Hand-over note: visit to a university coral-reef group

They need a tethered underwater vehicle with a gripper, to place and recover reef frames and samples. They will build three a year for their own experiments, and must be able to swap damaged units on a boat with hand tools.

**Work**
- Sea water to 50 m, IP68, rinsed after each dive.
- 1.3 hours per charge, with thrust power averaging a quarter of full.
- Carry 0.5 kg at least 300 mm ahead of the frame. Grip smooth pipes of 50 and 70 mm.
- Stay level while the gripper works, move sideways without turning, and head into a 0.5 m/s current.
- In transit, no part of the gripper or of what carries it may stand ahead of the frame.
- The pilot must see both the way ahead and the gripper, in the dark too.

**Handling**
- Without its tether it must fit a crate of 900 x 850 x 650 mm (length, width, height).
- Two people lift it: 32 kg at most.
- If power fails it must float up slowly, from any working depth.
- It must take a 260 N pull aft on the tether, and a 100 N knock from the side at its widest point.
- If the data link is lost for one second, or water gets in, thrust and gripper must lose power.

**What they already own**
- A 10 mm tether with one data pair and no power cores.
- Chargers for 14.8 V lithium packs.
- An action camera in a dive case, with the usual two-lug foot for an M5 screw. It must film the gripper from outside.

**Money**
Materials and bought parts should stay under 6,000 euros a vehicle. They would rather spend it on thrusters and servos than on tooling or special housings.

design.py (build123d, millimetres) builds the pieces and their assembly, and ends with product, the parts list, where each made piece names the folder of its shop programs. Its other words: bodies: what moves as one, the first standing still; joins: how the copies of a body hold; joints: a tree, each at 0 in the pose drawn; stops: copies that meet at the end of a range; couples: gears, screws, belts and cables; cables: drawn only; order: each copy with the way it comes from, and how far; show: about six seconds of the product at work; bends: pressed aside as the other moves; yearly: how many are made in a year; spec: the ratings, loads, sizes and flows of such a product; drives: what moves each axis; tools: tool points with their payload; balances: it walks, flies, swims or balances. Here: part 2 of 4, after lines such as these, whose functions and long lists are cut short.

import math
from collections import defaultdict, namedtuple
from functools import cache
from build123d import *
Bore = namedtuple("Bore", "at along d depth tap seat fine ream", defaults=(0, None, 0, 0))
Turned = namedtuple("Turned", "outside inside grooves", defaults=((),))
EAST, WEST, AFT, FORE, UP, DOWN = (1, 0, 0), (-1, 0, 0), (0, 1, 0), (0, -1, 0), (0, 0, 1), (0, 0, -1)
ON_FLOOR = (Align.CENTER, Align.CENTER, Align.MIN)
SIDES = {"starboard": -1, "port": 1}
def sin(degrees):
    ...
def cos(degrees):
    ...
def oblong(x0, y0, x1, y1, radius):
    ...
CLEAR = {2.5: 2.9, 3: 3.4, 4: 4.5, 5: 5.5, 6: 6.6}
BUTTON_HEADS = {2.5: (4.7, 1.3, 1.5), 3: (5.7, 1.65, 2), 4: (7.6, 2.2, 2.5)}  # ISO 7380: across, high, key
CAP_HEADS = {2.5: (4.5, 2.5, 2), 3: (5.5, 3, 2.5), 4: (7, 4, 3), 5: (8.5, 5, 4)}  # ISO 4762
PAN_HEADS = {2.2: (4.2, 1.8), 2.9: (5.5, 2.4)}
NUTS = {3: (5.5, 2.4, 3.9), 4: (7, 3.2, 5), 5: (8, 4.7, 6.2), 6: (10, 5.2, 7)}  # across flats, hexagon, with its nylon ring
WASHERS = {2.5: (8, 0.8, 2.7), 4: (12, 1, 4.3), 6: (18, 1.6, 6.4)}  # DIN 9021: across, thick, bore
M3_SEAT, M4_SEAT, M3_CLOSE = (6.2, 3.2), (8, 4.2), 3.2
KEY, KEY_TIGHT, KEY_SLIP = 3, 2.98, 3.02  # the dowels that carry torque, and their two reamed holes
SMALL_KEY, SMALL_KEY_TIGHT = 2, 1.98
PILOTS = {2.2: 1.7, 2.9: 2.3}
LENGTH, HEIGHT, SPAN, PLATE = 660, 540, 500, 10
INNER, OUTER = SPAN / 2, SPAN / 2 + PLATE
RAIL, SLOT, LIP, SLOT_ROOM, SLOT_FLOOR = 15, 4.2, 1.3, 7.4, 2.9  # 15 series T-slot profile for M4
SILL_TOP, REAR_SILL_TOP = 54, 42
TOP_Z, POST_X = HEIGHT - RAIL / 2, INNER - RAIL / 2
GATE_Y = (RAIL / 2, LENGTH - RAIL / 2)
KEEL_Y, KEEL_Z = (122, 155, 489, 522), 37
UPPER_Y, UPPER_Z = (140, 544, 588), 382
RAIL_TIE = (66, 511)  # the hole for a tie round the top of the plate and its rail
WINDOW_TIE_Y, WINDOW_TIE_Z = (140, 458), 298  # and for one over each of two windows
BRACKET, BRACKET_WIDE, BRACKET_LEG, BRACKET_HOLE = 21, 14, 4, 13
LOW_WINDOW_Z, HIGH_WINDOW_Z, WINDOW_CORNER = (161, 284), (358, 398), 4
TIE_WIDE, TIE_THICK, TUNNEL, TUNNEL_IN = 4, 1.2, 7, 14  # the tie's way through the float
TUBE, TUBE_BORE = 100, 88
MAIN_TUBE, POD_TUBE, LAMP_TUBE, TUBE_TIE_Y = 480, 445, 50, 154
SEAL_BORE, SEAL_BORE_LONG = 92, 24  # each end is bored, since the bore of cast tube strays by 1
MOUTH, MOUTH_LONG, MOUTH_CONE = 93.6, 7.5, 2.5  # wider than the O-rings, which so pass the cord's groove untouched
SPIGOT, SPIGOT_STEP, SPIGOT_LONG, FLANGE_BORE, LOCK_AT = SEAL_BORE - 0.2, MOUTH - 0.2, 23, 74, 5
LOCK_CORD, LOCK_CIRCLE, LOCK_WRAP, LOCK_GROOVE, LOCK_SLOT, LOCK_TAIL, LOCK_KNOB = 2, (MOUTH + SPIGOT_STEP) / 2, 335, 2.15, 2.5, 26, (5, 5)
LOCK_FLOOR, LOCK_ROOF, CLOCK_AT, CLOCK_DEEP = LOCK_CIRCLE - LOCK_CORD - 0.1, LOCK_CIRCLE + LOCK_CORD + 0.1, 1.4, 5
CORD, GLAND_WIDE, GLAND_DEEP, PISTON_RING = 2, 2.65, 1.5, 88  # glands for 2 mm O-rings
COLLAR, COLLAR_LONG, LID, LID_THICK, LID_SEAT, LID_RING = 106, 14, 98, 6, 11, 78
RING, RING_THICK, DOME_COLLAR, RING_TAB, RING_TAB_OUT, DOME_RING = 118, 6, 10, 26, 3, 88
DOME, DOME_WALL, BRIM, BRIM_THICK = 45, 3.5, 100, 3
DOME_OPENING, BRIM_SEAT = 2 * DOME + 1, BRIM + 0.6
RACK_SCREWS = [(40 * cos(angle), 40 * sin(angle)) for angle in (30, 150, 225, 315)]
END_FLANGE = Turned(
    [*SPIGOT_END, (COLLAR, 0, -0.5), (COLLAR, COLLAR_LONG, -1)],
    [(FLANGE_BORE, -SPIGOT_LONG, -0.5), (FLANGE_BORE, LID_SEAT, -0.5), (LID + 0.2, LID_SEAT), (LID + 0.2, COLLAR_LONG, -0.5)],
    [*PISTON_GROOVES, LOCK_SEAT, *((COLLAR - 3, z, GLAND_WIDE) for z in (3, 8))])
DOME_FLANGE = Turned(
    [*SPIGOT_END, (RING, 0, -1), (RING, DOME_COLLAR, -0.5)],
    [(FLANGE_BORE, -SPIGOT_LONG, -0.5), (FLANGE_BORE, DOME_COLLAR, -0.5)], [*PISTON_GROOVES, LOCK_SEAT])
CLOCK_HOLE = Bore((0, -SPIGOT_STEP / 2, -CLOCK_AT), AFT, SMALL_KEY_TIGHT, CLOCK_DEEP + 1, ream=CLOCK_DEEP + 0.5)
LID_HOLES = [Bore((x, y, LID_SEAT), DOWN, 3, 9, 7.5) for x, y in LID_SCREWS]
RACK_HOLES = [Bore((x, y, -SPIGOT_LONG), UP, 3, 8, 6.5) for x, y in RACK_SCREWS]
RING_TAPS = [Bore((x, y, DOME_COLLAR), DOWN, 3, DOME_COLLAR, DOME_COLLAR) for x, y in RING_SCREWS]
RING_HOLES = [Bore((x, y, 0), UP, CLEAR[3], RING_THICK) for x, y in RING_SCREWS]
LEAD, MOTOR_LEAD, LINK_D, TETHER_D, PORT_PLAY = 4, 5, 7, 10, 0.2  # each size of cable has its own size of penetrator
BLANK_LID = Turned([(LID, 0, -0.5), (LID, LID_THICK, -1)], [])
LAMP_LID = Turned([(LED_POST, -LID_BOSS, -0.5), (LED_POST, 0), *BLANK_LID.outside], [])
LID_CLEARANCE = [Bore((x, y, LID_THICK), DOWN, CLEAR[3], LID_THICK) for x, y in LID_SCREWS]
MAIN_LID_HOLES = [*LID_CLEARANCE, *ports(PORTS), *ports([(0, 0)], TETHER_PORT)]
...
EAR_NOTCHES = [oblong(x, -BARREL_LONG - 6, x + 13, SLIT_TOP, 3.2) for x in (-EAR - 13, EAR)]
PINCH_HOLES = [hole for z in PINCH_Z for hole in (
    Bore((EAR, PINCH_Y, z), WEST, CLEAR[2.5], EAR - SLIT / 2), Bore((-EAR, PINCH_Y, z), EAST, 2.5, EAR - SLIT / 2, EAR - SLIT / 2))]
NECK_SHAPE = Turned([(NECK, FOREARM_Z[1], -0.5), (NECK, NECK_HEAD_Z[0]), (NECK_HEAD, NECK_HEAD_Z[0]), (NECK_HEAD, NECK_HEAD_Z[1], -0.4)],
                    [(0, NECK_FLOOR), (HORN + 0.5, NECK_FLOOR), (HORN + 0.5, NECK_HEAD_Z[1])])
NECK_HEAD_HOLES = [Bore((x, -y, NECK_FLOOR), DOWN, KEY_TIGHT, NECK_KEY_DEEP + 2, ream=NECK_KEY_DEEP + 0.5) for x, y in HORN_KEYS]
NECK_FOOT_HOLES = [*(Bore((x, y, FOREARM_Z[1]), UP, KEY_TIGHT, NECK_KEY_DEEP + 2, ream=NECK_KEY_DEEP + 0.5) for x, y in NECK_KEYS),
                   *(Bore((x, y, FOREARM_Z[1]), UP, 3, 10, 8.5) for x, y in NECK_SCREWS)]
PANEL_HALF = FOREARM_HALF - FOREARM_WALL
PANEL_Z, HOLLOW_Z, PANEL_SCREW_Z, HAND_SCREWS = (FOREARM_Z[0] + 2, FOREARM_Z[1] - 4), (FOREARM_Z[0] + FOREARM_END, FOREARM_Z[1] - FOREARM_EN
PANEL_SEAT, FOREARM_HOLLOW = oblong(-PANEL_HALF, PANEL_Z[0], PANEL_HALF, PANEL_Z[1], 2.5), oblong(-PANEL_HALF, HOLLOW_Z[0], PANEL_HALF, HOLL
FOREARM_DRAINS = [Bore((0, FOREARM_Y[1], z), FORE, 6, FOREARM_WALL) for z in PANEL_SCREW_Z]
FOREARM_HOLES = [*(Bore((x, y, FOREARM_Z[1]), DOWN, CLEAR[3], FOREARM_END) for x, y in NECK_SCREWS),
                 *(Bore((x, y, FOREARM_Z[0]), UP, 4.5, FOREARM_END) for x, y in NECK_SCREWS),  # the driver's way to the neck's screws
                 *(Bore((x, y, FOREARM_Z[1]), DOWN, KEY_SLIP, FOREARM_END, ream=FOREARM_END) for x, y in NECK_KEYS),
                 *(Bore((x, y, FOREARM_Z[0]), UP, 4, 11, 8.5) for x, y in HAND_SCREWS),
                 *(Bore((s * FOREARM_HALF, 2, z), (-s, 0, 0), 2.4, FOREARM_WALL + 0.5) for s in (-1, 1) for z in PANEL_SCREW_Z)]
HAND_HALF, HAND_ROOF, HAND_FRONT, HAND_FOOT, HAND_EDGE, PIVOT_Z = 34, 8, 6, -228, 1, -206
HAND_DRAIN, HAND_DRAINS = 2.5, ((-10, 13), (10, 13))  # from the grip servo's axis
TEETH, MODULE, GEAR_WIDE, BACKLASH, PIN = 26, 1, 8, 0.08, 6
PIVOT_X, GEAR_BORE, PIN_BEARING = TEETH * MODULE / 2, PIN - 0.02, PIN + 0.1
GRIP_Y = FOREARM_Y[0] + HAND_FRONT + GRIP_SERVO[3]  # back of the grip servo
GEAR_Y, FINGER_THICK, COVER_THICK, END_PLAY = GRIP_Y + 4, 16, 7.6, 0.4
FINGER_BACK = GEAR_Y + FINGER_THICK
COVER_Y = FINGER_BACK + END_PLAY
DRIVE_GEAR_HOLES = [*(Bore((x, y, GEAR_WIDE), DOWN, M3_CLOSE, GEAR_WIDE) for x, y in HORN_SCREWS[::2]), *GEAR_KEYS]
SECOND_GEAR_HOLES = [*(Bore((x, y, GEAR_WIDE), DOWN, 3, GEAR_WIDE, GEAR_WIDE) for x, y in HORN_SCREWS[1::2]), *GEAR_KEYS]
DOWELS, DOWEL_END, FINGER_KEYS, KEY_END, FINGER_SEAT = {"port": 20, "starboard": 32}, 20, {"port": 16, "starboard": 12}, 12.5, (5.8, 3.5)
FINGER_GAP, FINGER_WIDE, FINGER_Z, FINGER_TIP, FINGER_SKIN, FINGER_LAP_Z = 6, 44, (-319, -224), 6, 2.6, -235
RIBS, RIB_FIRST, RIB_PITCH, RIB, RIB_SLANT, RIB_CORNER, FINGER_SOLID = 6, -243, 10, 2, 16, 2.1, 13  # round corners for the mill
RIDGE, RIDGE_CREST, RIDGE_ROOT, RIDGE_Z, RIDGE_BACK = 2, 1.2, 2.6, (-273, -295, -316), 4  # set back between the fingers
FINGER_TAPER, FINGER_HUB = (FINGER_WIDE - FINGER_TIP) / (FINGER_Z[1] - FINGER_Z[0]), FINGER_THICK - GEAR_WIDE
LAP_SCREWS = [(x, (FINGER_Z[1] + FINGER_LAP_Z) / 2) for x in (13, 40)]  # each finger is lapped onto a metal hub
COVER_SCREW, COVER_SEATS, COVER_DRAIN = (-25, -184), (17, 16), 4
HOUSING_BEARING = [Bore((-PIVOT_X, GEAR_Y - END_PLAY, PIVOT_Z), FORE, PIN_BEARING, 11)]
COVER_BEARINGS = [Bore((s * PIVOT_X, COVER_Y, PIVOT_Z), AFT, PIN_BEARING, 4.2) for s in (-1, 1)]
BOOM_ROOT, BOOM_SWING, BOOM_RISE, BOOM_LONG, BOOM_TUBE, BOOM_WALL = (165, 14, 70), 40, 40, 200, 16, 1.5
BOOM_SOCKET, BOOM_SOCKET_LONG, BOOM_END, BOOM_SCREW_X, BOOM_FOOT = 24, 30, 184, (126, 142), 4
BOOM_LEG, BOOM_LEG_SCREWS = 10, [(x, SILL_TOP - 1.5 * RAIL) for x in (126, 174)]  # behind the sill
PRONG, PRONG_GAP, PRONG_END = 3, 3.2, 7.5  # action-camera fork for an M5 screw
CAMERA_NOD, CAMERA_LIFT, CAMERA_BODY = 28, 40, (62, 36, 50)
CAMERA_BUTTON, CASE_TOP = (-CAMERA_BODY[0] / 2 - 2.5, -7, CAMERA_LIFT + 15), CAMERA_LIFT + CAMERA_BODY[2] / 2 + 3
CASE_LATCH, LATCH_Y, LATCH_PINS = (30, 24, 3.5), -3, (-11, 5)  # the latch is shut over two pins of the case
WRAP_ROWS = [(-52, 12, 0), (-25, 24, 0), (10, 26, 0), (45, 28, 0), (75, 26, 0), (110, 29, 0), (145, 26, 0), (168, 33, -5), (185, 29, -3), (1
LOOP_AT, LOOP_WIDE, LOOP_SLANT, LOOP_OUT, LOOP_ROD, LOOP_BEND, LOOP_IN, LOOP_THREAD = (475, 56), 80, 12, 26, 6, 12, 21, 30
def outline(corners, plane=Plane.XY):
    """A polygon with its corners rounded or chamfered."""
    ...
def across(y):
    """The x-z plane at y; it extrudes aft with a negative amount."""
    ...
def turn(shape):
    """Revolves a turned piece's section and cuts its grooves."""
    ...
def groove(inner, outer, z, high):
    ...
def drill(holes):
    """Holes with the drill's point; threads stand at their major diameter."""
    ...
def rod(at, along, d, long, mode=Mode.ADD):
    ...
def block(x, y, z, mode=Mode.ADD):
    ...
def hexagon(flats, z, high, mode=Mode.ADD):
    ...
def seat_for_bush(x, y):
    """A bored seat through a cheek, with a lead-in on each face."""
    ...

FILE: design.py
def make_clamp(bore, slit, reach, screw):
    """A slit band on a foot that is screwed to a rail; the band's axis is z."""
    half, stem, sole, pinch, ear = screw + 5, bore / 4, CLAMP_FOOT - reach, bore / 2 + CLAMP_PINCH, slit / 2 + CLAMP_EAR
    with BuildPart() as clamp:
        Cylinder(bore / 2 + CLAMP_BAND, RAIL, align=ON_FLOOR)
        split(bisect_by=across(-reach), keep=Keep.BOTTOM)
        extrude(outline([(-half, -reach), (half, -reach), (half, sole, 1.5), (stem, sole, 5), (stem, 0), (-stem, 0), (-stem, sole, 5), (-half, sole, 1.5)]), RAIL)
        extrude(outline(oblong(-ear, 0, ear, pinch + 4, 1.5)), RAIL)
        rod((0, 0, 0), UP, bore, RAIL, Mode.SUBTRACT)
        block((-slit / 2, slit / 2), (0, bore), (0, RAIL), Mode.SUBTRACT)
        drill([Bore((ear, pinch, RAIL / 2), WEST, CLEAR[3], 2 * ear),
               *(Bore((s * screw, -reach, RAIL / 2), AFT, CLEAR[4], CLAMP_FOOT) for s in (-1, 1))])
    return clamp.part


def make_pod_clamp():
    return make_clamp(TUBE, TUBE_SLIT, POD_Z - KEEL_Z - RAIL / 2, CLAMP_SCREW_X)


def make_main_clamp():
    return make_clamp(TUBE, TUBE_SLIT, MAIN_Z - UPPER_Z - RAIL / 2, CLAMP_SCREW_X)


def make_spot_clamp():
    return make_clamp(SPOT, SPOT_SLIT, INNER - RAIL - SPOT_X, SPOT_SCREW)


def make_tether_loop():
    with BuildPart() as loop:
        with BuildLine(Plane.XZ) as path:
            FilletPolyline((0, -LOOP_IN), (0, LOOP_OUT), (LOOP_WIDE, LOOP_OUT), (LOOP_WIDE, -LOOP_IN), radius=LOOP_BEND)
        with BuildSketch(Plane.XY.offset(-LOOP_IN)):
            Circle(LOOP_ROD / 2)
        sweep(path=path.wire())
    return loop.part


# ======== Pressure housings

def tube_shape(length):
    end = [(MOUTH + 0.8, 0), (MOUTH, 0.8), (MOUTH, MOUTH_LONG), (SEAL_BORE, MOUTH_LONG + MOUTH_CONE), (SEAL_BORE, SEAL_BORE_LONG), (TUBE_BORE, SEAL_BORE_LONG + 1)]
    return Turned([(TUBE, 0), (TUBE, length)], [*end, *((d, length - z) for d, z in end[::-1])])


def tube_slots(length):
    """The cord's slot and the dowel's notch at each end: the side that each is cut from, and the two ends of its floor.
    At the main tube's dome they change places, which turns the ring's tabs a quarter."""
    slots = []
    for end, way in ((0, Vector(UP)), (length, Vector(DOWN))):
        feed, clock = (Vector(side) for side in ((FORE, WEST) if (end, length) == (0, MAIN_TUBE) else (WEST, FORE)))
        slot, notch = (Vector(0, 0, end) + side * (LOCK_FLOOR / 2) + way * deep for side, deep in ((feed, LOCK_AT), (clock, CLOCK_AT)))
        slots += [(feed, slot - clock * LOCK_CORD, slot + clock * LOCK_TAIL), (clock, notch, notch - way * LOCK_AT)]
    return slots


def make_tube(length):
    with BuildPart() as tube:
        turn(tube_shape(length))
        for z in (LOCK_AT, length - LOCK_AT):
            groove(TUBE_BORE, LOCK_ROOF, z - LOCK_GROOVE / 2, LOCK_GROOVE)
        for side, start, end in tube_slots(length):
            with BuildSketch(Plane((start + end) / 2, x_dir=end - start, z_dir=side)):
                SlotCenterToCenter((end - start).length, LOCK_SLOT)
            extrude(amount=TUBE - LOCK_FLOOR, mode=Mode.SUBTRACT)
    return tube.part


def make_main_tube():
    return make_tube(MAIN_TUBE)


def make_pod_tube():
    return make_tube(POD_TUBE)


def make_lamp_tube():
    return make_tube(LAMP_TUBE)


def make_end_flange():
    with BuildPart() as flange:
        turn(END_FLANGE)
        groove(LID_RING, LID_RING + 2 * GLAND_WIDE, LID_SEAT - GLAND_DEEP, GLAND_DEEP)
        drill([*LID_HOLES, *RACK_HOLES, CLOCK_HOLE])
    return flange.part


def make_dome_flange():
    with BuildPart() as flange:
        turn(DOME_FLANGE)
        groove(DOME_RING, DOME_RING + 2 * GLAND_WIDE, DOME_COLLAR - GLAND_DEEP, GLAND_DEEP)
        drill([*RING_TAPS, CLOCK_HOLE])
    return flange.part


def make_dome_ring():
    with BuildPart() as ring:
        with BuildSketch() as rim:
            Circle(RING / 2)
            Rectangle(RING_TAB, RING + 2 * RING_TAB_OUT)
            fillet([v for v in rim.vertices() if abs(math.hypot(v.X, v.Y) - RING / 2) < 0.01 and abs(v.X) < RING_TAB], 3.2)
            Circle(DOME_OPENING / 2, mode=Mode.SUBTRACT)
        extrude(amount=RING_THICK)
        rod((0, 0, 0), UP, BRIM_SEAT, BRIM_THICK, Mode.SUBTRACT)
        drill(RING_HOLES)
    return ring.part


def make_lid(shape, holes):
    with BuildPart() as lid:
        turn(shape)
        drill(holes)
    return lid.part


def make_blank_lid():
    return make_lid(BLANK_LID, LID_CLEARANCE)


def make_main_lid():
    return make_lid(BLANK_LID, MAIN_LID_HOLES)


def make_pod_lid():
    return make_lid(BLANK_LID, POD_LID_HOLES)


def make_lamp_lid():
    return make_lid(LAMP_LID, [*LAMP_LID_HOLES, STUD_HOLE])


def make_bulkhead():
    under = TRAY_TOP - TRAY_THICK
    with BuildPart() as bulkhead:
        turn(Turned([(BULKHEAD, 0, -0.5), (BULKHEAD, BULKHEAD_THICK)], [(BULKHEAD_BORE, 0), (BULKHEAD_BORE, BULKHEAD_THICK)]))
        block((-28, 28), (under - 9, under), (0, BULKHEAD_THICK))
        block((-20, 20), (under - LEDGE_HIGH, under), (0, BULKHEAD_THICK + LEDGE))
        for s in (-1, 1):
            block((s * LUG_X, s * (LUG_X - LUG[0])), (LUG_Z - LUG[1] / 2, LUG_Z + LUG[1] / 2), (0, BULKHEAD_THICK + LUG[2]))
        drill([*(Bore((x, y, 0), UP, CLEAR[3], BULKHEAD_THICK) for x, y in RACK_SCREWS),
               *(Bore((s * LUG_X, LUG_Z, BULKHEAD_THICK + LUG_SCREW), (-s, 0, 0), PILOTS[2.9], LUG[0]) for s in (-1, 1)),
               *(Bore((s * LEDGE_SCREW[0], under, LEDGE_SCREW[1]), FORE, PILOTS[2.9], 10) for s in (-1, 1))])
    return bulkhead.part


def tray_ends(tube):
    return SPIGOT_LONG + BULKHEAD_THICK + RACK_PLAY + 0.5, tube - SPIGOT_LONG - BULKHEAD_THICK


def tray_rim(tube):
    """The y and the height of a side's upper corners, from the rear."""
    front, rear = tray_ends(tube)
    return [(rear, TRAY_EAR, 3), (rear - TRAY_EAR_LONG, TRAY_EAR, 10), (rear - TRAY_EAR_LONG - TRAY_RAMP, TRAY_SIDE, 10), (front, TRAY_SIDE, 3)]


def tray_ear_hole(tube):
    return tray_ends(tube)[1] - LUG_SCREW, TRAY_EAR - LUG[1] / 2


def tray_screws(tube):
    return [(s * LEDGE_SCREW[0], y) for y in (TRAY_SCREW_Y + RACK_PLAY, tube - TRAY_SCREW_Y) for s in (-1, 1)]


MAIN_STANDOFFS = [*((x, CONTROL_Y + y) for x, y in CONTROL_HOLES), *((x, COMPUTER_Y + y) for x, y in COMPUTER_HOLES)]
POD_STANDOFFS = [(x, POWER_Y + y) for x, y in POWER_HOLES]
TRAY_WINDOWS = [oblong(-18, y - 26, 18, y + 26, 5) for y in (COMPUTER_Y, CONTROL_Y - 30, CONTROL_Y + 30)]


def make_tray(tube, standoffs, windows=(), straps=()):
    (front, rear), half, heel = tray_ends(tube), TRAY_WIDE / 2, TRAY_BEND + TRAY_THICK
    side = [(half, 0, heel), (half, TRAY_EAR), (LUG_X, TRAY_EAR), (LUG_X, TRAY_THICK, TRAY_BEND)]
    with BuildPart() as tray:
        extrude(outline([*side, *((-x, *rest) for x, *rest in side[::-1])], across(front)), front - rear)
        extrude(outline([(front, 0), (rear, 0), *tray_rim(tube)], Plane.YZ), half, both=True, mode=Mode.INTERSECT)
        for window in windows:
            extrude(outline(window), TRAY_THICK, mode=Mode.SUBTRACT)
        for s in (-1, 1):
            for y in straps:
                block((s * STRAP_SLOT_X, s * half), (y - STRAP_SLOT / 2, y + STRAP_SLOT / 2), (0, STRAP_SLOT_TOP), Mode.SUBTRACT)
        drill([Bore((half, *tray_ear_hole(tube)), WEST, LUG_HOLE, TRAY_WIDE)])
        with Locations(*tray_screws(tube)):
            Hole(CLEAR[3] / 2)
        with Locations(*standoffs):
            Hole(STANDOFF / 2)
        with Locations((0, tube - GROMMET_IN)):
            Hole(GROMMET_HOLE / 2)
    return tray.part


def make_main_tray():
    return make_tray(MAIN_TUBE, MAIN_STANDOFFS, TRAY_WINDOWS)


def make_pod_tray():
    return make_tray(POD_TUBE, POD_STANDOFFS, straps=STRAP_Y)


def make_grommet():
    ends = (-GROMMET_LIP, TRAY_THICK + GROMMET_LIP)
    return make_turned(Turned([(GROMMET, z, 1) for z in ends], [(GROMMET_BORE, z) for z in ends], [(GROMMET_HOLE, 0, TRAY_THICK)]))


def make_camera_mount():
    """A foot on the tray, and a cheek that reaches into the dome and holds the tilt servo."""
    (x, y, _), (behind, on, wide, _), screw_y = TILT_AT, TILT_SERVO, TRAY_SCREW_Y + RACK_PLAY
    face, end, floor = x - sum(TILT_TAB), screw_y + 8, TRAY_TOP + MOUNT_FLOOR
    with BuildPart() as mount:
        extrude(outline([(y - 3, TRAY_TOP), (end, TRAY_TOP), (end, floor), (y + 26, 9, 6), (y - 16, 9, 9), (y - 16, -8, 6)], Plane.YZ.offset(face)), -MOUNT_WALL)
        extrude(outline([(face, y + 23), (0, y + 23), (20, screw_y - 8, 4), (20, end, 2), (face, end)], Plane.XY.offset(TRAY_TOP)), MOUNT_FLOOR)
        block((face - MOUNT_WALL, face), (y - behind - 0.2, y + on + 0.2), (-wide / 2 - 0.2, wide / 2 + 0.2), Mode.SUBTRACT)
        drill([*(Bore((face, y + at, 0), WEST, MOUNT_PILOT, MOUNT_WALL) for at in TILT_SCREWS),
               *(Bore((s * LEDGE_SCREW[0], screw_y, TRAY_TOP), UP, CLEAR[3], MOUNT_FLOOR) for s in (-1, 1))])
    return mount.part


def make_camera_cradle():
    """A frame in front of the camera's board, with an arm to the tilt servo's horn; its origin is the dome's centre."""
    half, back, horn, reach = CAMERA_BOARD[0] / 2, CAMERA_BACK - BOARD, TILT_AT[0] + TILT_HORN_HIGH, TILT_HORN / 2 + 1
    with BuildPart() as cradle:
        with BuildSketch(across(back)):
            RectangleRounded(2 * half, 2 * half, BOARD_CORNER)
            Rectangle(CRADLE_WINDOW, CRADLE_WINDOW, mode=Mode.SUBTRACT)
        extrude(amount=MOUNT_WALL)
        extrude(outline([(-reach, -reach, 7), (back, -reach), (back, reach), (-reach, reach, 7)], Plane.YZ.offset(horn)), CRADLE_ARM)
        drill([*(Bore((x, back, z), FORE, MOUNT_PILOT, MOUNT_WALL) for x, z in CAMERA_SCREWS),
               *(Bore((horn, y, z), EAST, CLEAR[2.5], CRADLE_ARM) for y, z in TILT_HORN_SCREWS)])
    return cradle.part


def make_board(size, holes):
    with BuildPart() as board:
        with BuildSketch():
            RectangleRounded(*size, BOARD_CORNER)
            with Locations(*holes):
                Circle(BOARD_HOLE / 2, mode=Mode.SUBTRACT)
        extrude(amount=BOARD)
    return board.part


def make_control_board():
    return make_board(CONTROL_BOARD, CONTROL_HOLES)


def make_power_board():
    return make_board(POWER_BOARD, POWER_HOLES)


# ======== Lamps

def make_led_post():
    with BuildPart() as post:
        turn(LED_POST_SHAPE)
        drill(LED_HOLES)
    return post.part


def make_reflector():
    with BuildPart() as bowl:
        with BuildSketch(Plane.XZ):
            with BuildLine():
                Polyline((REFLECTOR_HOLE / 2, 0), *REFLECTOR)
                offset(amount=REFLECTOR_SHEET, side=Side.RIGHT)
            make_face()
        revolve(axis=Axis.Z)
        drill(REFLECTOR_HOLES)
    return bowl.part


def make_port_lamp_bracket():
    """A slit band round the lamp's tube, with a foot that runs aft along the side plate."""
    reach, foot_z = INNER - LAMP_X, LAMP_SCREWS[0][1] - LAMP_Z
    end = LAMP_SCREWS[1][0] + 10 - LAMP_BAND_Y
    with BuildPart() as bracket:
        with BuildSketch(across(0)):
            Circle(TUBE / 2 + LAMP_BAND)
            with Locations((TUBE / 2, 0)):
                Rectangle(reach - TUBE / 2, 2 * foot_z, align=Align.MIN)
                Rectangle(LAMP_PINCH_X + 7 - TUBE / 2, LAMP_EAR_DROP, align=(Align.MIN, Align.MAX))
        extrude(amount=-LAMP_BAND_WIDE)
        extrude(outline([(reach - LAMP_FOOT, LAMP_BAND_WIDE), (reach, LAMP_BAND_WIDE), (reach, end, 2), (reach - LAMP_FOOT, end, 2)]), 2 * foot_z)
        extrude(outline([(reach - 26, LAMP_BAND_WIDE), (reach - LAMP_FOOT, LAMP_BAND_WIDE), (reach - LAMP_FOOT, LAMP_BAND_WIDE + 24)]), 2 * foot_z)
        rod((0, 0, 0), AFT, TUBE, LAMP_BAND_WIDE, Mode.SUBTRACT)
        block((0, reach), (0, LAMP_BAND_WIDE), (-TUBE_SLIT, 0), Mode.SUBTRACT)
        drill([Bore((LAMP_PINCH_X, LAMP_BAND_WIDE / 2, -LAMP_EAR_DROP), UP, CLEAR[4], LAMP_EAR_DROP + 2 * foot_z),
               *(Bore((reach, y - LAMP_BAND_Y, foot_z), WEST, CLEAR[4], LAMP_FOOT) for y, z in LAMP_SCREWS)])
    return bracket.part


def make_starboard_lamp_bracket():
    with BuildPart() as bracket:
        add(make_port_lamp_bracket())
        mirror(about=Plane.YZ, mode=Mode.REPLACE)
    return bracket.part


def make_turned(shape, holes=()):
    with BuildPart() as piece:
        turn(shape)
        if holes:
            drill(holes)
    return piece.part


def make_spot_body():
    return make_turned(SPOT_BODY)


def make_spot_bezel():
    return make_turned(BEZEL)


# ======== Thrusters

def make_propeller(diameter, hand):
    with BuildPart() as blade:
        for share, chord, thick in BLADE_ROWS:
            radius = share * diameter / 2
            with BuildSketch(Plane((radius, 0, sum(HUB_Z) / 2), x_dir=AFT, z_dir=EAST)):
                Ellipse(chord / 2, thick / 2, rotation=hand * math.degrees(math.atan2(BLADE_PITCH, 2 * math.pi * max(radius, HUB / 2))))
        loft()
    with BuildPart() as propeller:
        turn(Turned([(HUB, HUB_Z[0]), (HUB, HUB_Z[1], 2)], []))
        with PolarLocations(0, BLADES):
            add(blade.part)
        with BuildSketch(Plane.XY.offset(HUB_Z[0])):
            SlotCenterToCenter(DRIVE_PIN, SMALL_KEY)
        extrude(amount=DRIVE_PIN_Z + SMALL_KEY / 2 - HUB_Z[0], mode=Mode.SUBTRACT)
        drill([Bore((0, 0, HUB_Z[1]), DOWN, SHAFT + 0.1, HUB_Z[1] - HUB_Z[0], seat=(WASHERS[2.5][0] + 0.5, HUB_Z[1] - SHAFT_Z[1]))])
    return propeller.part


def make_right_heave_propeller():
    return make_propeller(HEAVE_PROPELLER, 1)


def make_left_heave_propeller():
    return make_propeller(HEAVE_PROPELLER, -1)


def make_right_vector_propeller():
    return make_propeller(VECTOR_PROPELLER, 1)


def make_left_vector_propeller():
    return make_propeller(VECTOR_PROPELLER, -1)


def nozzle(section, thick):
    """The duct, four struts, and the sleeve in which the motor can sits."""
    top, lip = CAN_Z[1] + SLEEVE_END, section[1]
    revolve(outline(section, Plane.XZ), Axis.Z)
    revolve(outline([(0, SLEEVE_Z), (SLEEVE / 2, SLEEVE_Z, -1), (SLEEVE / 2, NOSE_Z + 4), (NOSE / 2 + 2, top, 2), (0, top)], Plane.XZ), Axis.Z)
    strut = [(NOSE / 2, NOSE_Z + 4), (section[0][0] + 0.5, lip[1] + 1.5), (lip[0] - 2, lip[1] + 1.5), (lip[0] - 2.5, top + 3), (NOSE / 2, top - 1)]
    for angle in range(0, 360, 90):
        extrude(outline(strut, Plane.XZ.rotated((0, 0, angle))), thick / 2, both=True)


def motor_seat():
    rod((0, 0, 0), UP, CAN + 0.4, NOSE_Z + 0.5, Mode.SUBTRACT)
    rod((0, 0, 0), UP, NOSE + 0.4, CAN_Z[1], Mode.SUBTRACT)
    drill([Bore((0, 0, CAN_Z[1]), UP, SHAFT_ROOM, SLEEVE_END), *(Bore(h.at, UP, CLEAR[3], SLEEVE_END) for h in NOSE_HOLES)])


def make_heave_duct(section):
    face, (low, top), (inlet, lip, _) = HEAVE_REACH - HEAVE_FOOT, FOOT_Z, section[0]
    with BuildPart() as duct:
        nozzle(section, HEAVE_STRUT)
        extrude(outline([(-FOOT_HALF, low, 5), (FOOT_HALF, low, 5), (FOOT_HALF, top), (-FOOT_HALF, top)], Plane.YZ.offset(face)), HEAVE_FOOT)
        with BuildSketch(Plane.XY.offset(top)):
            Rectangle(HEAVE_REACH, 2 * FOOT_HALF, align=(Align.MIN, Align.CENTER))
            Circle(inlet, mode=Mode.SUBTRACT)
        extrude(amount=lip + SADDLE_UP - top)
        rod((HEAVE_REACH, 0, TOP_Z - HEAVE_Z), WEST, *RAIL_SCREW_ROOM, Mode.SUBTRACT)
        extrude(outline([(CAN / 2, SLEEVE_Z + 1), (CAN / 2 + 2, 36), (face, 36), (face, 64), (CAN / 2, NOSE_Z + 6)], Plane.XZ), PYLON / 2, both=True)
        motor_seat()
        drill([Bore((HEAVE_REACH, y, z), WEST, CLEAR[4], HEAVE_FOOT) for y, z in HEAVE_SCREWS])
    return duct.part


def make_front_duct():
    return make_heave_duct(FRONT_DUCT)


def make_rear_duct():
    return make_heave_duct(REAR_DUCT)


def make_vector_duct():
    """Its crossed foot fits a rail at either hand."""
    face = VECTOR_DROP - VECTOR_FOOT
    with BuildPart() as duct:
        nozzle(VECTOR_DUCT, VECTOR_STRUT)
        with BuildSketch(Plane((face, 0, VECTOR_HANG), x_dir=AFT, z_dir=EAST)):
            for s in (-1, 1):
                SlotCenterToCenter(2 * VECTOR_SCREW, RAIL, rotation=s * VECTOR_ANGLE)
        extrude(amount=VECTOR_FOOT)
        for s in (-1, 1):
            block((CAN / 2 - 6, face), (s * 8, s * 13.5), (SLEEVE_Z + 1, SLEEVE_Z + 12))
        motor_seat()
        drill([Bore((VECTOR_DROP, s * VECTOR_SCREW * cos(VECTOR_ANGLE), VECTOR_HANG + t * VECTOR_SCREW * sin(VECTOR_ANGLE)), WEST, CLEAR[4], VECTOR_FOOT)
               for s in (-1, 1) for t in (-1, 1)])
    return duct.part


# ======== Arm

def make_arm_plate(corners, holes, windows=(), bush=None, thick=CHEEK):
    with BuildPart() as plate:
        extrude(outline(corners), thick)
        for window in windows:
            extrude(outline(window), thick, mode=Mode.SUBTRACT)
        if bush:
            seat_for_bush(*bush)
        drill(holes)
    return plate.part

def make_arm_base():
    return make_arm_plate(BASE_OUTLINE, BASE_HOLES)


def make_keel_bar():
    with BuildPart() as bar:
        block((-KEEL_BAR[0] / 2, KEEL_BAR[0] / 2), KEEL_BAR_Y, (0, KEEL_BAR[1]))
        drill(KEEL_BAR_HOLES)
    return bar.part


def make_shoulder_cheek():
    return make_arm_plate(SHOULDER_OUTLINE, [*SHOULDER_HOLES, *BRACE_TAPS, *BASE_TAPS["port"], *CATCH_TAPS, SHOULDER_STOP], SHOULDER_WINDOWS, SHOULDER)


def make_stow_catch():
    """Its origin lies under its knee, in line with its screws; x runs forward."""
    corners = [Vector(CATCH_TAIL, CATCH_THICK / 2), Vector(0, CATCH_THICK / 2)]
    for long, slope in (CATCH_FLANK, CATCH_LEAD_IN):
        corners.append(corners[-1] + Vector(cos(slope), sin(slope)) * long)
    with BuildPart() as leaf:
        with BuildSketch(across(CATCH_EDGE)):
            with BuildLine():
                FilletPolyline(*corners, radius=CATCH_BEND + CATCH_THICK / 2)
            trace(line_width=CATCH_THICK)
        extrude(amount=CATCH_WIDE, dir=FORE)
        with Locations(*CATCH_HOLES):
            Hole(M3_CLOSE / 2)
    return leaf.part


def make_bar_post():
    return make_arm_plate(BAR_POST_OUTLINE, BASE_TAPS["starboard"])


BAR_OUTLINE = oblong(-BAR[0] / 2, -BAR[1] / 2, BAR[0] / 2, BAR[1] / 2, 2)


def make_base_bar():
    return make_arm_plate(BAR_OUTLINE, BAR_HOLES, thick=BAR[2])


def make_upper_link():
    with BuildPart() as link:
        add(make_arm_plate(LINK_OUTLINE, [*LINK_HOLES, *LINK_KEYS, *LINK_FORK_HOLES], LINK_WINDOWS, thick=LINK_THICK))
        for end in (0, LINK_LONG):
            rod((end, 0, 0), UP, HORN_SEAT, HORN_PILOT, Mode.SUBTRACT)
        for seat in FORK_SEATS:
            extrude(outline(seat), HORN_PILOT, mode=Mode.SUBTRACT)
    return link.part


def make_joint_fork():
    return make_arm_plate(FORK_OUTLINE, FORK_HOLES, thick=FORK_THICK)


def make_idle_bush():
    return make_turned(IDLE_BUSH_SHAPE)


def make_elbow_plate():
    return make_arm_plate(ELBOW_PLATE_OUTLINE, ELBOW_PLATE_HOLES, bush=(0, 0))


def make_elbow_cheek():
    return make_arm_plate(ELBOW_CHEEK_OUTLINE, [*ELBOW_HOLES, *WEB_HOLES, *ELBOW_TAPS, *ELBOW_STOPS], bush=ELBOW)


def make_elbow_web():
    return make_arm_plate(WEB_OUTLINE, WEB_TAPS)


def make_guard_cheek():
    return make_arm_plate(GUARD_CHEEK_OUTLINE, [*ELBOW_TAPS, *DOME_STOP_TAPS])


def make_dome_stop():
    return make_arm_plate(DOME_STOP_OUTLINE, DOME_STOP_HOLES)


def make_joint_bush():
    return make_turned(BUSH_SHAPE)


def make_cheek_bush():
    return make_turned(CHEEK_BUSH_SHAPE)


def make_elbow_guard():
    """It covers the elbow's idle bush; its origin lies on the axis, in the fork's outer face."""
    (top, end), room = GUARD_LONG, FORK_THICK / 2 + 0.3
    half = room + GUARD_WALL
    with BuildPart() as guard:
        extrude(outline([(top, -half, 10), (end, -half, 3), (end, half, 3), (top, half, 10)], Plane.XY.offset(-GUARD_WALL)), GUARD_WALL + FORK_ARM)
        chamfer(guard.edges().group_by(Axis.Z)[0], 1.5)
        extrude(outline([(top + GUARD_WALL, -room, 8), (end, -room), (end, room), (top + GUARD_WALL, room, 8)]), FORK_ARM, mode=Mode.SUBTRACT)
        drill([Bore((x, 0, 0), DOWN, CLEAR[3], GUARD_WALL) for x in GUARD_SCREWS])
    return guard.part


def make_wrist_barrel():
    with BuildPart() as barrel:
        turn(BARREL_SHAPE)
        extrude(outline(BARREL_FLATS), -BARREL_LONG, mode=Mode.INTERSECT)
        for notch in EAR_NOTCHES:
            extrude(outline(notch, across(EAR_ROOT)), BARREL / 2, mode=Mode.SUBTRACT)
        with BuildSketch(across(0)):
            with Locations((0, -BARREL_LONG)):
                SlotOverall(2 * (BARREL_LONG + SLIT_TOP), SLIT, rotation=90)
        extrude(amount=BARREL / 2, mode=Mode.SUBTRACT)
        drill([*BARREL_HOLES, *PINCH_HOLES])
    return barrel.part


def make_wrist_neck():
    return make_turned(NECK_SHAPE, [*NECK_HEAD_HOLES, *NECK_FOOT_HOLES])


FOREARM_OUTLINE = oblong(-FOREARM_HALF, FOREARM_Z[0], FOREARM_HALF, FOREARM_Z[1], 1.5)


def make_forearm():
    front, back = FOREARM_Y
    with BuildPart() as forearm:
        extrude(outline(FOREARM_OUTLINE, across(front)), front - back)
        chamfer(forearm.faces().filter_by(Axis.Y).edges(), FOREARM_EDGE)
        extrude(outline(PANEL_SEAT, across(front)), -PANEL, mode=Mode.SUBTRACT)
        extrude(outline(FOREARM_HOLLOW, across(front)), front - back + FOREARM_WALL, mode=Mode.SUBTRACT)
        drill([*FOREARM_HOLES, *FOREARM_DRAINS])
    return forearm.part


def make_forearm_panel():
    half, front = PANEL_HALF - 0.2, FOREARM_Y[0]
    with BuildPart() as panel:
        extrude(outline(oblong(-half, PANEL_Z[0] + 0.2, half, PANEL_Z[1] - 0.2, 2.5), across(front)), -PANEL)
        extrude(outline(oblong(-half, HOLLOW_Z[0] + 0.3, half, HOLLOW_Z[1] - 0.3, 5.5), across(front + PANEL)), -15)
        extrude(outline(oblong(7 - half, HOLLOW_Z[0] + 2.5, half - 7, HOLLOW_Z[1] - 2.5, 3), across(front + PANEL)), -15, mode=Mode.SUBTRACT)
        block((-10, 10), (front + PANEL, front + PANEL + 15), (HOLLOW_Z[1] - 3, HOLLOW_Z[1]), Mode.SUBTRACT)  # room for the neck's screws
        drill([Bore((s * half, 2, z), (-s, 0, 0), PILOTS[2.2], 7) for s in (-1, 1) for z in PANEL_SCREW_Z])
    return panel.part


def grip_screws():
    return [(PIVOT_X + y, PIVOT_Z + x) for x, y in GRIP_SERVO_SCREWS]


def make_hand_housing():
    top, front, half = FOREARM_Z[0], FOREARM_Y[0], HAND_HALF
    roof, beside = top - HAND_ROOF, PIVOT_X - GRIP_SERVO[2] / 2 - 0.5
    wall_y = GEAR_Y - END_PLAY
    with BuildPart() as housing:
        extrude(outline([(-half, top, 3), (half, top, 3), (half, HAND_FOOT, 4), (beside - 2, HAND_FOOT, 4), (beside - 2, roof - 3, 20), (-half, roof)], across(front)), -HAND_FRONT)
        extrude(outline([(-half, top, 3), (half, top, 3), (half, roof), (-half, roof)], across(front)), front - GRIP_Y)
        chamfer(housing.faces().sort_by(Axis.Y)[0].edges(), HAND_EDGE)
        extrude(outline([(-half, roof + 4), (beside, roof + 4), (beside, PIVOT_Z - 17, 7), (-24, PIVOT_Z - 17, 8), (-half, PIVOT_Z - 2, 10)], across(wall_y)), 11)
        extrude(outline([(wall_y - 19, roof), (wall_y - 11, roof - 12), (wall_y - 11, roof)], Plane.YZ.offset(-half)), 12)
        drill([Bore((PIVOT_X, front, PIVOT_Z), AFT, HORN + 2, HAND_FRONT), *HOUSING_BEARING,
               *(Bore((PIVOT_X + x, front, PIVOT_Z + z), AFT, HAND_DRAIN, HAND_FRONT) for x, z in HAND_DRAINS),
               *(Bore((x, front, z), AFT, CLEAR[3], HAND_FRONT, seat=M3_SEAT) for x, z in grip_screws()),
               *(Bore((x, y, roof), UP, CLEAR[4], HAND_ROOF, seat=(8.2, 3)) for x, y in HAND_SCREWS),
               Bore((COVER_SCREW[0], wall_y, COVER_SCREW[1]), FORE, PILOTS[2.9], 11)])
    return housing.part


def make_gear_cover():
    top, half, back = FOREARM_Z[0], HAND_HALF, COVER_Y + COVER_THICK
    eave, wall_y = PIVOT_Z + 16, GEAR_Y - END_PLAY
    with BuildPart() as cover:
        extrude(outline([(-half, top), (half, top), (half, PIVOT_Z - 12, 10), (-half, PIVOT_Z - 12, 10)], across(COVER_Y)), -COVER_THICK)
        block((-half, half), (wall_y, COVER_Y), (eave, top))
        block((-half, 5 - half), (wall_y, COVER_Y), (PIVOT_Z, eave))
        block((PIVOT_X - GRIP_SERVO[2] / 2, half), (GRIP_Y, wall_y), (eave, top))
        split(bisect_by=Plane((0, GRIP_Y, top), z_dir=(0, sin(28), cos(28))), keep=Keep.BOTTOM)
        drill([Bore((-half, GEAR_Y + GEAR_WIDE, PIVOT_Z + 5), EAST, COVER_DRAIN, 5)])
        drill([*COVER_BEARINGS, *(Bore((x, back, z), FORE, CLEAR[3], back - GRIP_Y, seat=(M3_SEAT[0], COVER_SEATS[0])) for x, z in grip_screws()[2:]),
               Bore((COVER_SCREW[0], back, COVER_SCREW[1]), FORE, CLEAR[3], back - wall_y, seat=(M3_SEAT[0], COVER_SEATS[1]))])
    return cover.part


def make_gear(holes):
    pitch = TEETH * MODULE / 2
    base, root = pitch * cos(20), pitch - 1.25 * MODULE

    def flank(radius):
        pressure = math.acos(min(base / radius, 1))
        return math.degrees((math.pi * MODULE / 2 - BACKLASH) / (2 * pitch) + math.tan(math.radians(20)) - math.radians(20) - math.tan(pressure) + pressure)

    radii = [base + (pitch + MODULE - base) * k / 4 for k in range(5)]
    with BuildSketch() as tooth:
        with BuildLine():
            sides = [Spline(*[(r * cos(flank(r)), s * r * sin(flank(r))) for r in radii]) for s in (-1, 1)]
            RadiusArc(sides[1] @ 1, sides[0] @ 1, pitch + MODULE)
            Polyline(sides[0] @ 0, (0, 0), sides[1] @ 0)
        make_face()
    with BuildPart() as gear:
        with BuildSketch():
            Circle(root)
            with PolarLocations(0, TEETH):
                add(tooth.sketch)
        extrude(amount=GEAR_WIDE)
        Hole(GEAR_BORE / 2)
        drill(holes)
    return gear.part


def make_drive_gear():
    return make_gear(DRIVE_GEAR_HOLES)


def make_second_gear():
    return make_gear(SECOND_GEAR_HOLES)


def finger_back(z):
    """The x of the port finger's outer face."""
    return FINGER_GAP + FINGER_TIP + FINGER_TAPER * (z - FINGER_Z[0])


def finger_hub_outline(side):
    """Seen from the front, about the finger's pivot."""
    root, lap, inner = FINGER_Z[1] - PIVOT_Z, FINGER_LAP_Z - PIVOT_Z, FINGER_GAP - PIVOT_X
    corners = [(-11.5, 11.5, 11), (11.5, 11.5, 11), (11.5, -10, 4), (19, root, 4), (finger_back(FINGER_Z[1]) - PIVOT_X, root, 2),
               (finger_back(FINGER_LAP_Z) - PIVOT_X, lap, 0.5), (inner, lap, 0.5), (inner, root, 4), (-11.5, -10, 4)]
    return [(SIDES[side] * x, y, radius) for x, y, radius in corners]


def finger_hub_holes(side):
    """From its back: two screws, the pivot, two dowels and the finger's two screws."""
    s = SIDES[side]
    return [*(Bore((x, y, 0), UP, M3_CLOSE, FINGER_HUB, seat=FINGER_SEAT) for x, y in HORN_SCREWS[::2]), Bore((0, 0, 0), UP, PIN_BEARING, FINGER_HUB),
            *(Bore((s * x, -y, 0), UP, KEY_SLIP, FINGER_HUB, ream=FINGER_HUB) for x, y in HORN_KEYS),
            *(Bore((s * (x - PIVOT_X), z - PIVOT_Z, 0), UP, 3, FINGER_HUB, FINGER_HUB) for x, z in LAP_SCREWS)]


def make_port_finger_hub():
    return make_arm_plate(finger_hub_outline("port"), finger_hub_holes("port"), thick=FINGER_HUB)


def make_starboard_finger_hub():
    return make_arm_plate(finger_hub_outline("starboard"), finger_hub_holes("starboard"), thick=FINGER_HUB)


FINGER_OUTLINE = [(FINGER_GAP, FINGER_Z[1], 0.5), (FINGER_GAP, FINGER_Z[0], 1.5), (FINGER_GAP + FINGER_TIP, FINGER_Z[0], 1.5), (FINGER_GAP + FINGER_WIDE, FINGER_Z[1], 2)]
RIDGES = [(FINGER_GAP - high, z + s * (RIDGE_CREST / 2 + RIDGE - high), 0.5 if high else RIDGE_ROOT) for z in RIDGE_Z for s, high in ((1, 0), (1, RIDGE), (-1, RIDGE), (-1, 0))]
RIDGED_OUTLINE = [FINGER_OUTLINE[0], *RIDGES[:-1], *FINGER_OUTLINE[1:]]
FINGER_HOLES = [Bore((x, GEAR_Y, z), AFT, CLEAR[3], GEAR_WIDE) for x, z in LAP_SCREWS]


def finger_windows():
    """The openings between the port finger's skins and ribs."""
    inner, skin = FINGER_GAP + FINGER_SKIN, FINGER_SKIN * math.hypot(1, FINGER_TAPER)

    def edge(z, slant):
        drop = math.tan(math.radians(slant))
        wide = (finger_back(z) - skin - inner) / (1 + FINGER_TAPER * drop)
        return [(inner, z, RIB_CORNER), (inner + wide, z - wide * drop, RIB_CORNER)]

    ribs = [(RIB_FIRST - k * RIB_PITCH, RIB_SLANT * (k > 0)) for k in range(RIBS)]
    tops = [edge(FINGER_LAP_Z - RIB, 0), *(edge(z - RIB / 2 / cos(slant), slant) for z, slant in ribs)]
    floors = [*(edge(z + RIB / 2 / cos(slant), slant) for z, slant in ribs), edge(FINGER_Z[0] + FINGER_SOLID + 1, 0)]
    return [[*floor, *top[::-1]] for top, floor in zip(tops, floors)]


def make_port_finger():
    """A fin-ray finger: two skins and slanting ribs, which bend towards what presses on the inner skin."""
    with BuildPart() as finger:
        extrude(outline(FINGER_OUTLINE, across(FINGER_BACK)), FINGER_THICK)
        extrude(outline(RIDGED_OUTLINE, across(FINGER_BACK)), FINGER_THICK - RIDGE_BACK)
        for window in finger_windows():
            extrude(outline(window, across(FINGER_BACK)), FINGER_THICK, mode=Mode.SUBTRACT)
        block((0, 2 * FINGER_WIDE), (FINGER_BACK - FINGER_HUB, FINGER_BACK), (FINGER_LAP_Z, PIVOT_Z), Mode.SUBTRACT)
        drill(FINGER_HOLES)
    return finger.part


def make_starboard_finger():
    with BuildPart() as finger:
        add(make_port_finger())
        mirror(about=Plane.YZ, mode=Mode.REPLACE)
    return finger.part


# ======== Camera boom

BOOM_WAY = (sin(BOOM_SWING) * cos(BOOM_RISE), -cos(BOOM_SWING) * cos(BOOM_RISE), sin(BOOM_RISE))
BOOM = Plane(BOOM_ROOT, x_dir=(cos(BOOM_SWING), sin(BOOM_SWING), 0), z_dir=BOOM_WAY).location
CAMERA_ON_BOOM = Pos(0, 0, BOOM_LONG) * Rot(BOOM_RISE - 90 - CAMERA_NOD, 0, 0)


def make_boom_tube():
    with BuildPart() as tube:
        Cylinder(BOOM_TUBE / 2, BOOM_END, align=ON_FLOOR)
        Hole(BOOM_TUBE / 2 - BOOM_WALL)
    return tube.part


def make_boom_foot():
    with BuildPart() as foot:
        with Locations(BOOM * Pos(0, 0, -BOOM_SOCKET_LONG - 10)):
            Cylinder(BOOM_SOCKET / 2, 2 * BOOM_SOCKET_LONG + 10, align=ON_FLOOR)
        split(bisect_by=Plane.XY.offset(SILL_TOP))
        extrude(outline([(BOOM_SCREW_X[0] - 7, 0, 3), (BOOM_ROOT[0] + 16, 0, 3), (BOOM_ROOT[0] + 16, RAIL + BOOM_LEG), (BOOM_ROOT[0] - 2, 48, 8), (BOOM_ROOT[0] - 30, 48, 8),
                         (BOOM_SCREW_X[0] - 7, RAIL + BOOM_LEG)], Plane.XY.offset(SILL_TOP)), BOOM_FOOT)
        block((BOOM_SCREW_X[0] - 7, BOOM_ROOT[0] + 16), (RAIL, RAIL + BOOM_LEG), (SILL_TOP - 2 * RAIL, SILL_TOP))
        extrude(outline([(RAIL + BOOM_LEG, SILL_TOP), (RAIL + BOOM_LEG, SILL_TOP - 2 * RAIL), (46, SILL_TOP)], Plane.YZ.offset(BOOM_ROOT[0] - 25)), 20)
        rod(BOOM_ROOT, BOOM_WAY, BOOM_TUBE + 0.2, BOOM_SOCKET_LONG, Mode.SUBTRACT)
        drill([*(Bore((x, GATE_Y[0], SILL_TOP), UP, CLEAR[4], BOOM_FOOT) for x in BOOM_SCREW_X),
               *(Bore((x, RAIL, z), AFT, CLEAR[4], BOOM_LEG) for x, z in BOOM_LEG_SCREWS)])
    return foot.part


def make_boom_head():
    half = 1.5 * PRONG + PRONG_GAP
    with BuildPart() as head:
        rod((0, 0, BOOM_END - 22), UP, BOOM_SOCKET - 2, 26)
        extrude(outline([(-PRONG_END, BOOM_END + 4), (PRONG_END, BOOM_END + 4), (PRONG_END, BOOM_LONG + PRONG_END, 7), (-PRONG_END, BOOM_LONG + PRONG_END, 7)], Plane.YZ), half, both=True)
        for s in (-1, 1):
            block((s * PRONG / 2, s * (PRONG / 2 + PRONG_GAP)), (-10, 10), (BOOM_LONG - 9, BOOM_LONG + 10), Mode.SUBTRACT)
        rod((0, 0, BOOM_END), DOWN, BOOM_TUBE + 0.2, 22, Mode.SUBTRACT)
        drill([Bore((half, 0, BOOM_LONG), WEST, CLEAR[5], 2 * half)])
    return head.part


# ======== Bought parts

def make_button_screw(d, long):
    wide, high, key = BUTTON_HEADS[d]
    with BuildPart() as screw:
        turn(Turned([(d, -long, -0.12 * d), (d, 0), (wide, 0), (wide, 0.15 * high), (0.78 * wide, 0.72 * high, 0.3 * d), (0.42 * wide, high)], []))
        hexagon(key, high, -0.6 * high, Mode.SUBTRACT)
    return screw.part


def make_cap_screw(d, long):
    wide, high, key = CAP_HEADS[d]
    with BuildPart() as screw:
        turn(Turned([(d, -long, -0.12 * d), (d, 0), (wide, 0), (wide, high, -0.09 * d)], []))
        hexagon(key, high, -0.55 * high, Mode.SUBTRACT)
    return screw.part


def make_tapping_screw(d, long):
    wide, high = PAN_HEADS[d]
    with BuildPart() as screw:
        turn(Turned([(0.2 * d, -long), (d, 0.8 * d - long), (d, 0), (wide, 0), (wide, high, 0.4 * high)], []))
        for x, y in ((0.28 * wide, 0.3), (0.3, 0.28 * wide)):
            block((-x, x), (-y, y), (high / 2, high), Mode.SUBTRACT)
    return screw.part


def make_nut(d, locking=True):
    flats, high, whole = NUTS[d]
    with BuildPart() as nut:
        hexagon(flats, 0, high)
        if locking:
            rod((0, 0, high), UP, 0.88 * flats, whole - high)
        Hole(d / 2)
    return nut.part


def make_slot_nut():
    """Its origin lies in the rail's face, x along the slot."""
    flank = [(SLOT_ROOM / 2 - 0.2, -LIP), (SLOT_ROOM / 2 - 0.2, -2.8), (2.4, -3.9)]
    with BuildPart() as nut:
        extrude(outline([*flank, *((-y, z) for y, z in flank[::-1])], Plane.YZ), 5, both=True)
        Hole(2)
    return nut.part


def make_corner_bracket():
    with BuildPart() as bracket:
        extrude(outline([(0, 0), (BRACKET, 0), (BRACKET, BRACKET_LEG - 2), (BRACKET_LEG - 2, BRACKET), (0, BRACKET)]), BRACKET_WIDE / 2, both=True)
        block((BRACKET_LEG, BRACKET), (BRACKET_LEG, BRACKET), (1.5 - BRACKET_WIDE / 2, BRACKET_WIDE / 2 - 1.5), Mode.SUBTRACT)
        drill([Bore((BRACKET_HOLE, 0, 0), AFT, CLEAR[4], BRACKET_LEG), Bore((0, BRACKET_HOLE, 0), EAST, CLEAR[4], BRACKET_LEG)])
    return bracket.part


def make_cable_clip():
    with BuildPart() as clip:
        block((-5, 5), (-5, CLIP_REACH), (0, 2))
        rod((-5, CLIP_REACH, 3.7), EAST, 7.4, 10)
        rod((-5, CLIP_REACH, 3.7), EAST, 4.8, 10, Mode.SUBTRACT)
        drill([Bore((0, 0, 0), UP, CLEAR[4], 2)])
    return clip.part


def make_float_tie():
    """Round the top rail and through the float; its origin is the rail's lower back edge."""
    reach = TUNNEL_IN - TUNNEL / 2 + 0.6
    with BuildPart() as tie:
        extrude(outline(oblong(-RAIL - TIE_THICK, -reach - TIE_THICK, reach + TIE_THICK, RAIL + TIE_THICK, TIE_THICK), Plane.YZ), TIE_WIDE / 2, both=True)
        block((-TIE_WIDE, TIE_WIDE), (-RAIL, reach), (-reach, RAIL), Mode.SUBTRACT)
        block((-3.5, 3.5), (-RAIL - 6, -RAIL - 0.5), (RAIL - 7, RAIL - 1))
        extrude(outline([(-RAIL - 2, RAIL - 6), (-RAIL - 3.2, RAIL - 6), (-RAIL - 9.2, RAIL - 30), (-RAIL - 8, RAIL - 30)], Plane.YZ), TIE_WIDE / 2, both=True)
    return tie.part


def make_link_tie():
    half, high = LINK_WAIST, LINK_THICK + LINK_TIE_ROOM
    with BuildPart() as tie:
        extrude(outline(oblong(-half - TIE_THICK, -TIE_THICK, half + TIE_THICK, high + TIE_THICK, TIE_THICK), Plane.YZ), TIE_WIDE / 2, both=True)
        block((-TIE_WIDE, TIE_WIDE), (-half, half), (0, high), Mode.SUBTRACT)
        block((-3.5, 3.5), (-3, 3), (high + 0.5, high + 5))
    return tie.part


def make_rail_tie():
    """Over the starboard plate and its rail, and through the plate."""
    def ring(out):
        return [(-OUTER - out, RAIL_TIE[1] - out), (-INNER + out, RAIL_TIE[1] - out), (RAIL - INNER + out, HEIGHT - RAIL - out / 2),
                (RAIL - INNER + out, HEIGHT + out), (-OUTER - out, HEIGHT + out)]

    with BuildPart() as tie:
        extrude(outline(ring(TIE_THICK), Plane.XZ), TIE_WIDE / 2 - 0.2, both=True)
        extrude(outline(ring(0), Plane.XZ), TIE_WIDE, both=True, mode=Mode.SUBTRACT)
        block((-OUTER - 5, -OUTER - 0.5), (-3.5, 3.5), (RAIL_TIE[1] + 9, RAIL_TIE[1] + 16))
    return tie.part


def make_window_tie():
    """Through the starboard plate and round a window's upper edge, with its tail hanging."""
    edge, half = LOW_WINDOW_Z[1], TIE_WIDE / 2 - 0.2
    with BuildPart() as tie:
        extrude(outline(oblong(-OUTER - TIE_THICK, edge - TIE_THICK, TIE_THICK - INNER, WINDOW_TIE_Z + TIE_THICK / 2, TIE_THICK), Plane.XZ), half, both=True)
        block((-OUTER, -INNER), (-half, half), (edge, WINDOW_TIE_Z - TIE_THICK / 2), Mode.SUBTRACT)
        block((-OUTER - 5, -OUTER - 0.5), (-3.5, 3.5), (edge, edge + 6))
        block((-OUTER - 3 - TIE_THICK, -OUTER - 3), (-half, half), (edge - 18, edge))
    return tie.part


def make_tube_tie():
    with BuildPart() as tie:
        add(make_wrap_tie(TUBE / 2))
        block((-TUBE / 2 - 17, -TUBE / 2 - 5), (-TIE_THICK / 2, TIE_THICK / 2), (-TIE_WIDE / 2, TIE_WIDE / 2))
    return tie.part


def make_lead_boot():
    return make_turned(Turned([(BOOT, -BOOT_IN), (BOOT, 0), (BOOT + 3, 0), (BOOT, BOOT_OUT)], [(MOTOR_LEAD, -BOOT_IN), (MOTOR_LEAD, BOOT_OUT)]))


def make_wrap_tie(radius):
    with BuildPart() as tie:
        turn(Turned([(2 * (radius + TIE_THICK), -TIE_WIDE / 2), (2 * (radius + TIE_THICK), TIE_WIDE / 2)], [(2 * radius, -TIE_WIDE / 2), (2 * radius, TIE_WIDE / 2)]))
        block((-radius - 5, -radius - 0.5), (-3, 3), (-3.5, 3.5))
    return tie.part

def make_boom_wrap():
    with BuildPart() as wrap:
        for along, radius, sag in WRAP_ROWS:
            with BuildSketch(Plane((0, sag, along))):
                Circle(radius)
        loft()
        with Locations(BOOM.inverse()):
            with Locations((*BOOM_ROOT[:2], SILL_TOP + BOOM_FOOT)):
                Box(300, 300, 100, align=(Align.CENTER, Align.CENTER, Align.MAX), mode=Mode.SUBTRACT)
        rod((0, 0, -60), UP, BOOM_SOCKET + 0.2, 60 + BOOM_SOCKET_LONG, Mode.SUBTRACT)
        rod((0, 0, 0), UP, BOOM_TUBE, BOOM_END, Mode.SUBTRACT)
        rod((0, 0, BOOM_END - 22), UP, BOOM_SOCKET - 2, 50, Mode.SUBTRACT)
        with Locations(CAMERA_ON_BOOM * Pos(0, 0, -12.5)):
            Box(38, 26, 60, align=ON_FLOOR, mode=Mode.SUBTRACT)
        with Locations(CAMERA_ON_BOOM * Pos(0, 0, CAMERA_LIFT - CAMERA_BODY[2] / 2 - 4)):
            Box(90, 70, 60, align=ON_FLOOR, mode=Mode.SUBTRACT)
    return wrap.part


def make_action_camera():
    wide, deep, high = CAMERA_BODY
    with BuildPart() as camera:
        with Locations((0, 0, CAMERA_LIFT)):
            Box(wide, deep, high)
        fillet(camera.edges(), 3)
        rod((12, deep / 2, CAMERA_LIFT + 8), AFT, 22, 4)
    return camera.part


def make_dive_case():
    wide, deep, high = CAMERA_BODY
    with BuildPart() as case:
        with Locations((0, 0, CAMERA_LIFT)):
            Box(wide + 5, deep + 6, high + 6)
        fillet(case.edges(), 5)
        extrude(outline(oblong(-wide / 2 - 4, CAMERA_LIFT - high / 2 - 4, wide / 2 + 4, CAMERA_LIFT + high / 2 + 4, 6), across(-deep / 2 + 2)), 6)
        extrude(outline(oblong(-8, CAMERA_LIFT - 14, wide / 2 - 1, CAMERA_LIFT + high / 2 - 1, 5), across(deep / 2)), -8)
        for x in (PRONG / 2 + 0.1, -PRONG / 2 - 0.1 - PRONG):
            extrude(outline([(-PRONG_END, -PRONG_END, 7), (PRONG_END, -PRONG_END, 7), (PRONG_END, CAMERA_LIFT - high / 2), (-PRONG_END, CAMERA_LIFT - high / 2)], Plane.YZ.offset(x)), PRONG)
        for y in LATCH_PINS:
            block((-3, 3), (y - 2, y + 2), (CASE_TOP, CASE_TOP + CASE_LATCH[2]))
            rod((-10, y, CASE_TOP + CASE_LATCH[2] / 2), EAST, 1.5, 20)
        add(make_action_camera(), mode=Mode.SUBTRACT)
        drill([Bore((8, 0, 0), WEST, CLEAR[5], 16), Bore(CAMERA_BUTTON, EAST, 4, 3), Bore((-wide / 2, *CAMERA_BUTTON[1:]), WEST, 6, 1)])
    return case.part


def make_case_latch():
    with BuildPart() as latch:
        with Locations((0, LATCH_Y, CASE_TOP)):
            add(make_box(CASE_LATCH, 3))
        add(make_dive_case(), mode=Mode.SUBTRACT)
    return latch.part


def make_camera_button():
    return make_turned(Turned([(6, -2.5), (6, -1.5), (4, -1.5), (4, 0), (11, 0), (11, 4, -0.5)], []))  # a collar keeps it in the case


def make_disc(d, high, bore=0):
    with BuildPart() as disc:
        Cylinder(d / 2, high, align=ON_FLOOR)
        if bore:
            Hole(bore / 2)
    return disc.part


def make_o_ring(bore, cord):
    with BuildPart() as ring:
        Torus((bore + cord) / 2, cord / 2)
    return ring.part


def make_locking_cord():
    """It leaves its groove on the x axis, towards -y."""
    start = Vector(LOCK_CIRCLE / 2, 0, 0)
    with BuildPart() as cord:
        with BuildSketch(Plane.XZ), Locations(start):
            Circle(LOCK_CORD / 2)
        revolve(axis=Axis.Z, revolution_arc=LOCK_WRAP)
        rod(start, FORE, LOCK_CORD, LOCK_TAIL)
        rod(start + Vector(FORE) * LOCK_TAIL, FORE, *LOCK_KNOB)
    return cord.part


def make_dome():
    with BuildPart() as dome:
        with Locations((0, 0, BRIM_THICK)):
            Sphere(DOME, arc_size1=0, align=ON_FLOOR)
        Cylinder(BRIM / 2, BRIM_THICK, align=ON_FLOOR)
        with Locations((0, 0, BRIM_THICK)):
            Sphere(DOME - DOME_WALL, arc_size1=0, align=ON_FLOOR, mode=Mode.SUBTRACT)
        Cylinder(DOME - DOME_WALL, BRIM_THICK, align=ON_FLOOR, mode=Mode.SUBTRACT)
    return dome.part


def make_port_fitting(d, flats, high, bore=0, inside=0):
    """Penetrator, plug, switch or sensor: a hexagon on its face seal, and a fine thread towards -z."""
    with BuildPart() as fitting:
        hexagon(flats, 0, 6)
        rod((0, 0, 6), UP, flats - 1, high - 6)
        rod((0, 0, 0), DOWN, d, LID_THICK)
        if inside:
            rod((0, 0, -LID_THICK), DOWN, d - 2, inside)
        if bore:
            Hole(bore / 2)
    return fitting.part


def make_box(size, corner=1.5):
    with BuildPart() as box:
        Box(*size, align=ON_FLOOR)
        fillet(box.edges().filter_by(Axis.Z), corner)
    return box.part


def make_battery_strap():
    half, low, high = BATTERY[0] / 2, -TRAY_THICK, BATTERY[2]
    with BuildPart() as strap:
        extrude(outline(oblong(-half - STRAP_THICK, low - STRAP_THICK, half + STRAP_THICK, high + STRAP_THICK, STRAP_THICK), Plane.XZ), STRAP_WIDE / 2, both=True)
        block((-half, half), (-STRAP_WIDE, STRAP_WIDE), (low, high), Mode.SUBTRACT)
    return strap.part


def make_computer():
    with BuildPart() as computer:
        add(make_board(COMPUTER, COMPUTER_HOLES))
        for x, wide, high in ((ETHERNET_X, 16, 13.5), *((x, 14, 16) for x in USB_X)):
            block((x - wide / 2, x + wide / 2), (-COMPUTER[1] / 2, -24), (BOARD, BOARD + high))
        block((-9, 9), (0, 18), (BOARD, BOARD + 9))
        block((21.5, 26.5), (-14, 34), (BOARD, BOARD + 8.5))
    return computer.part
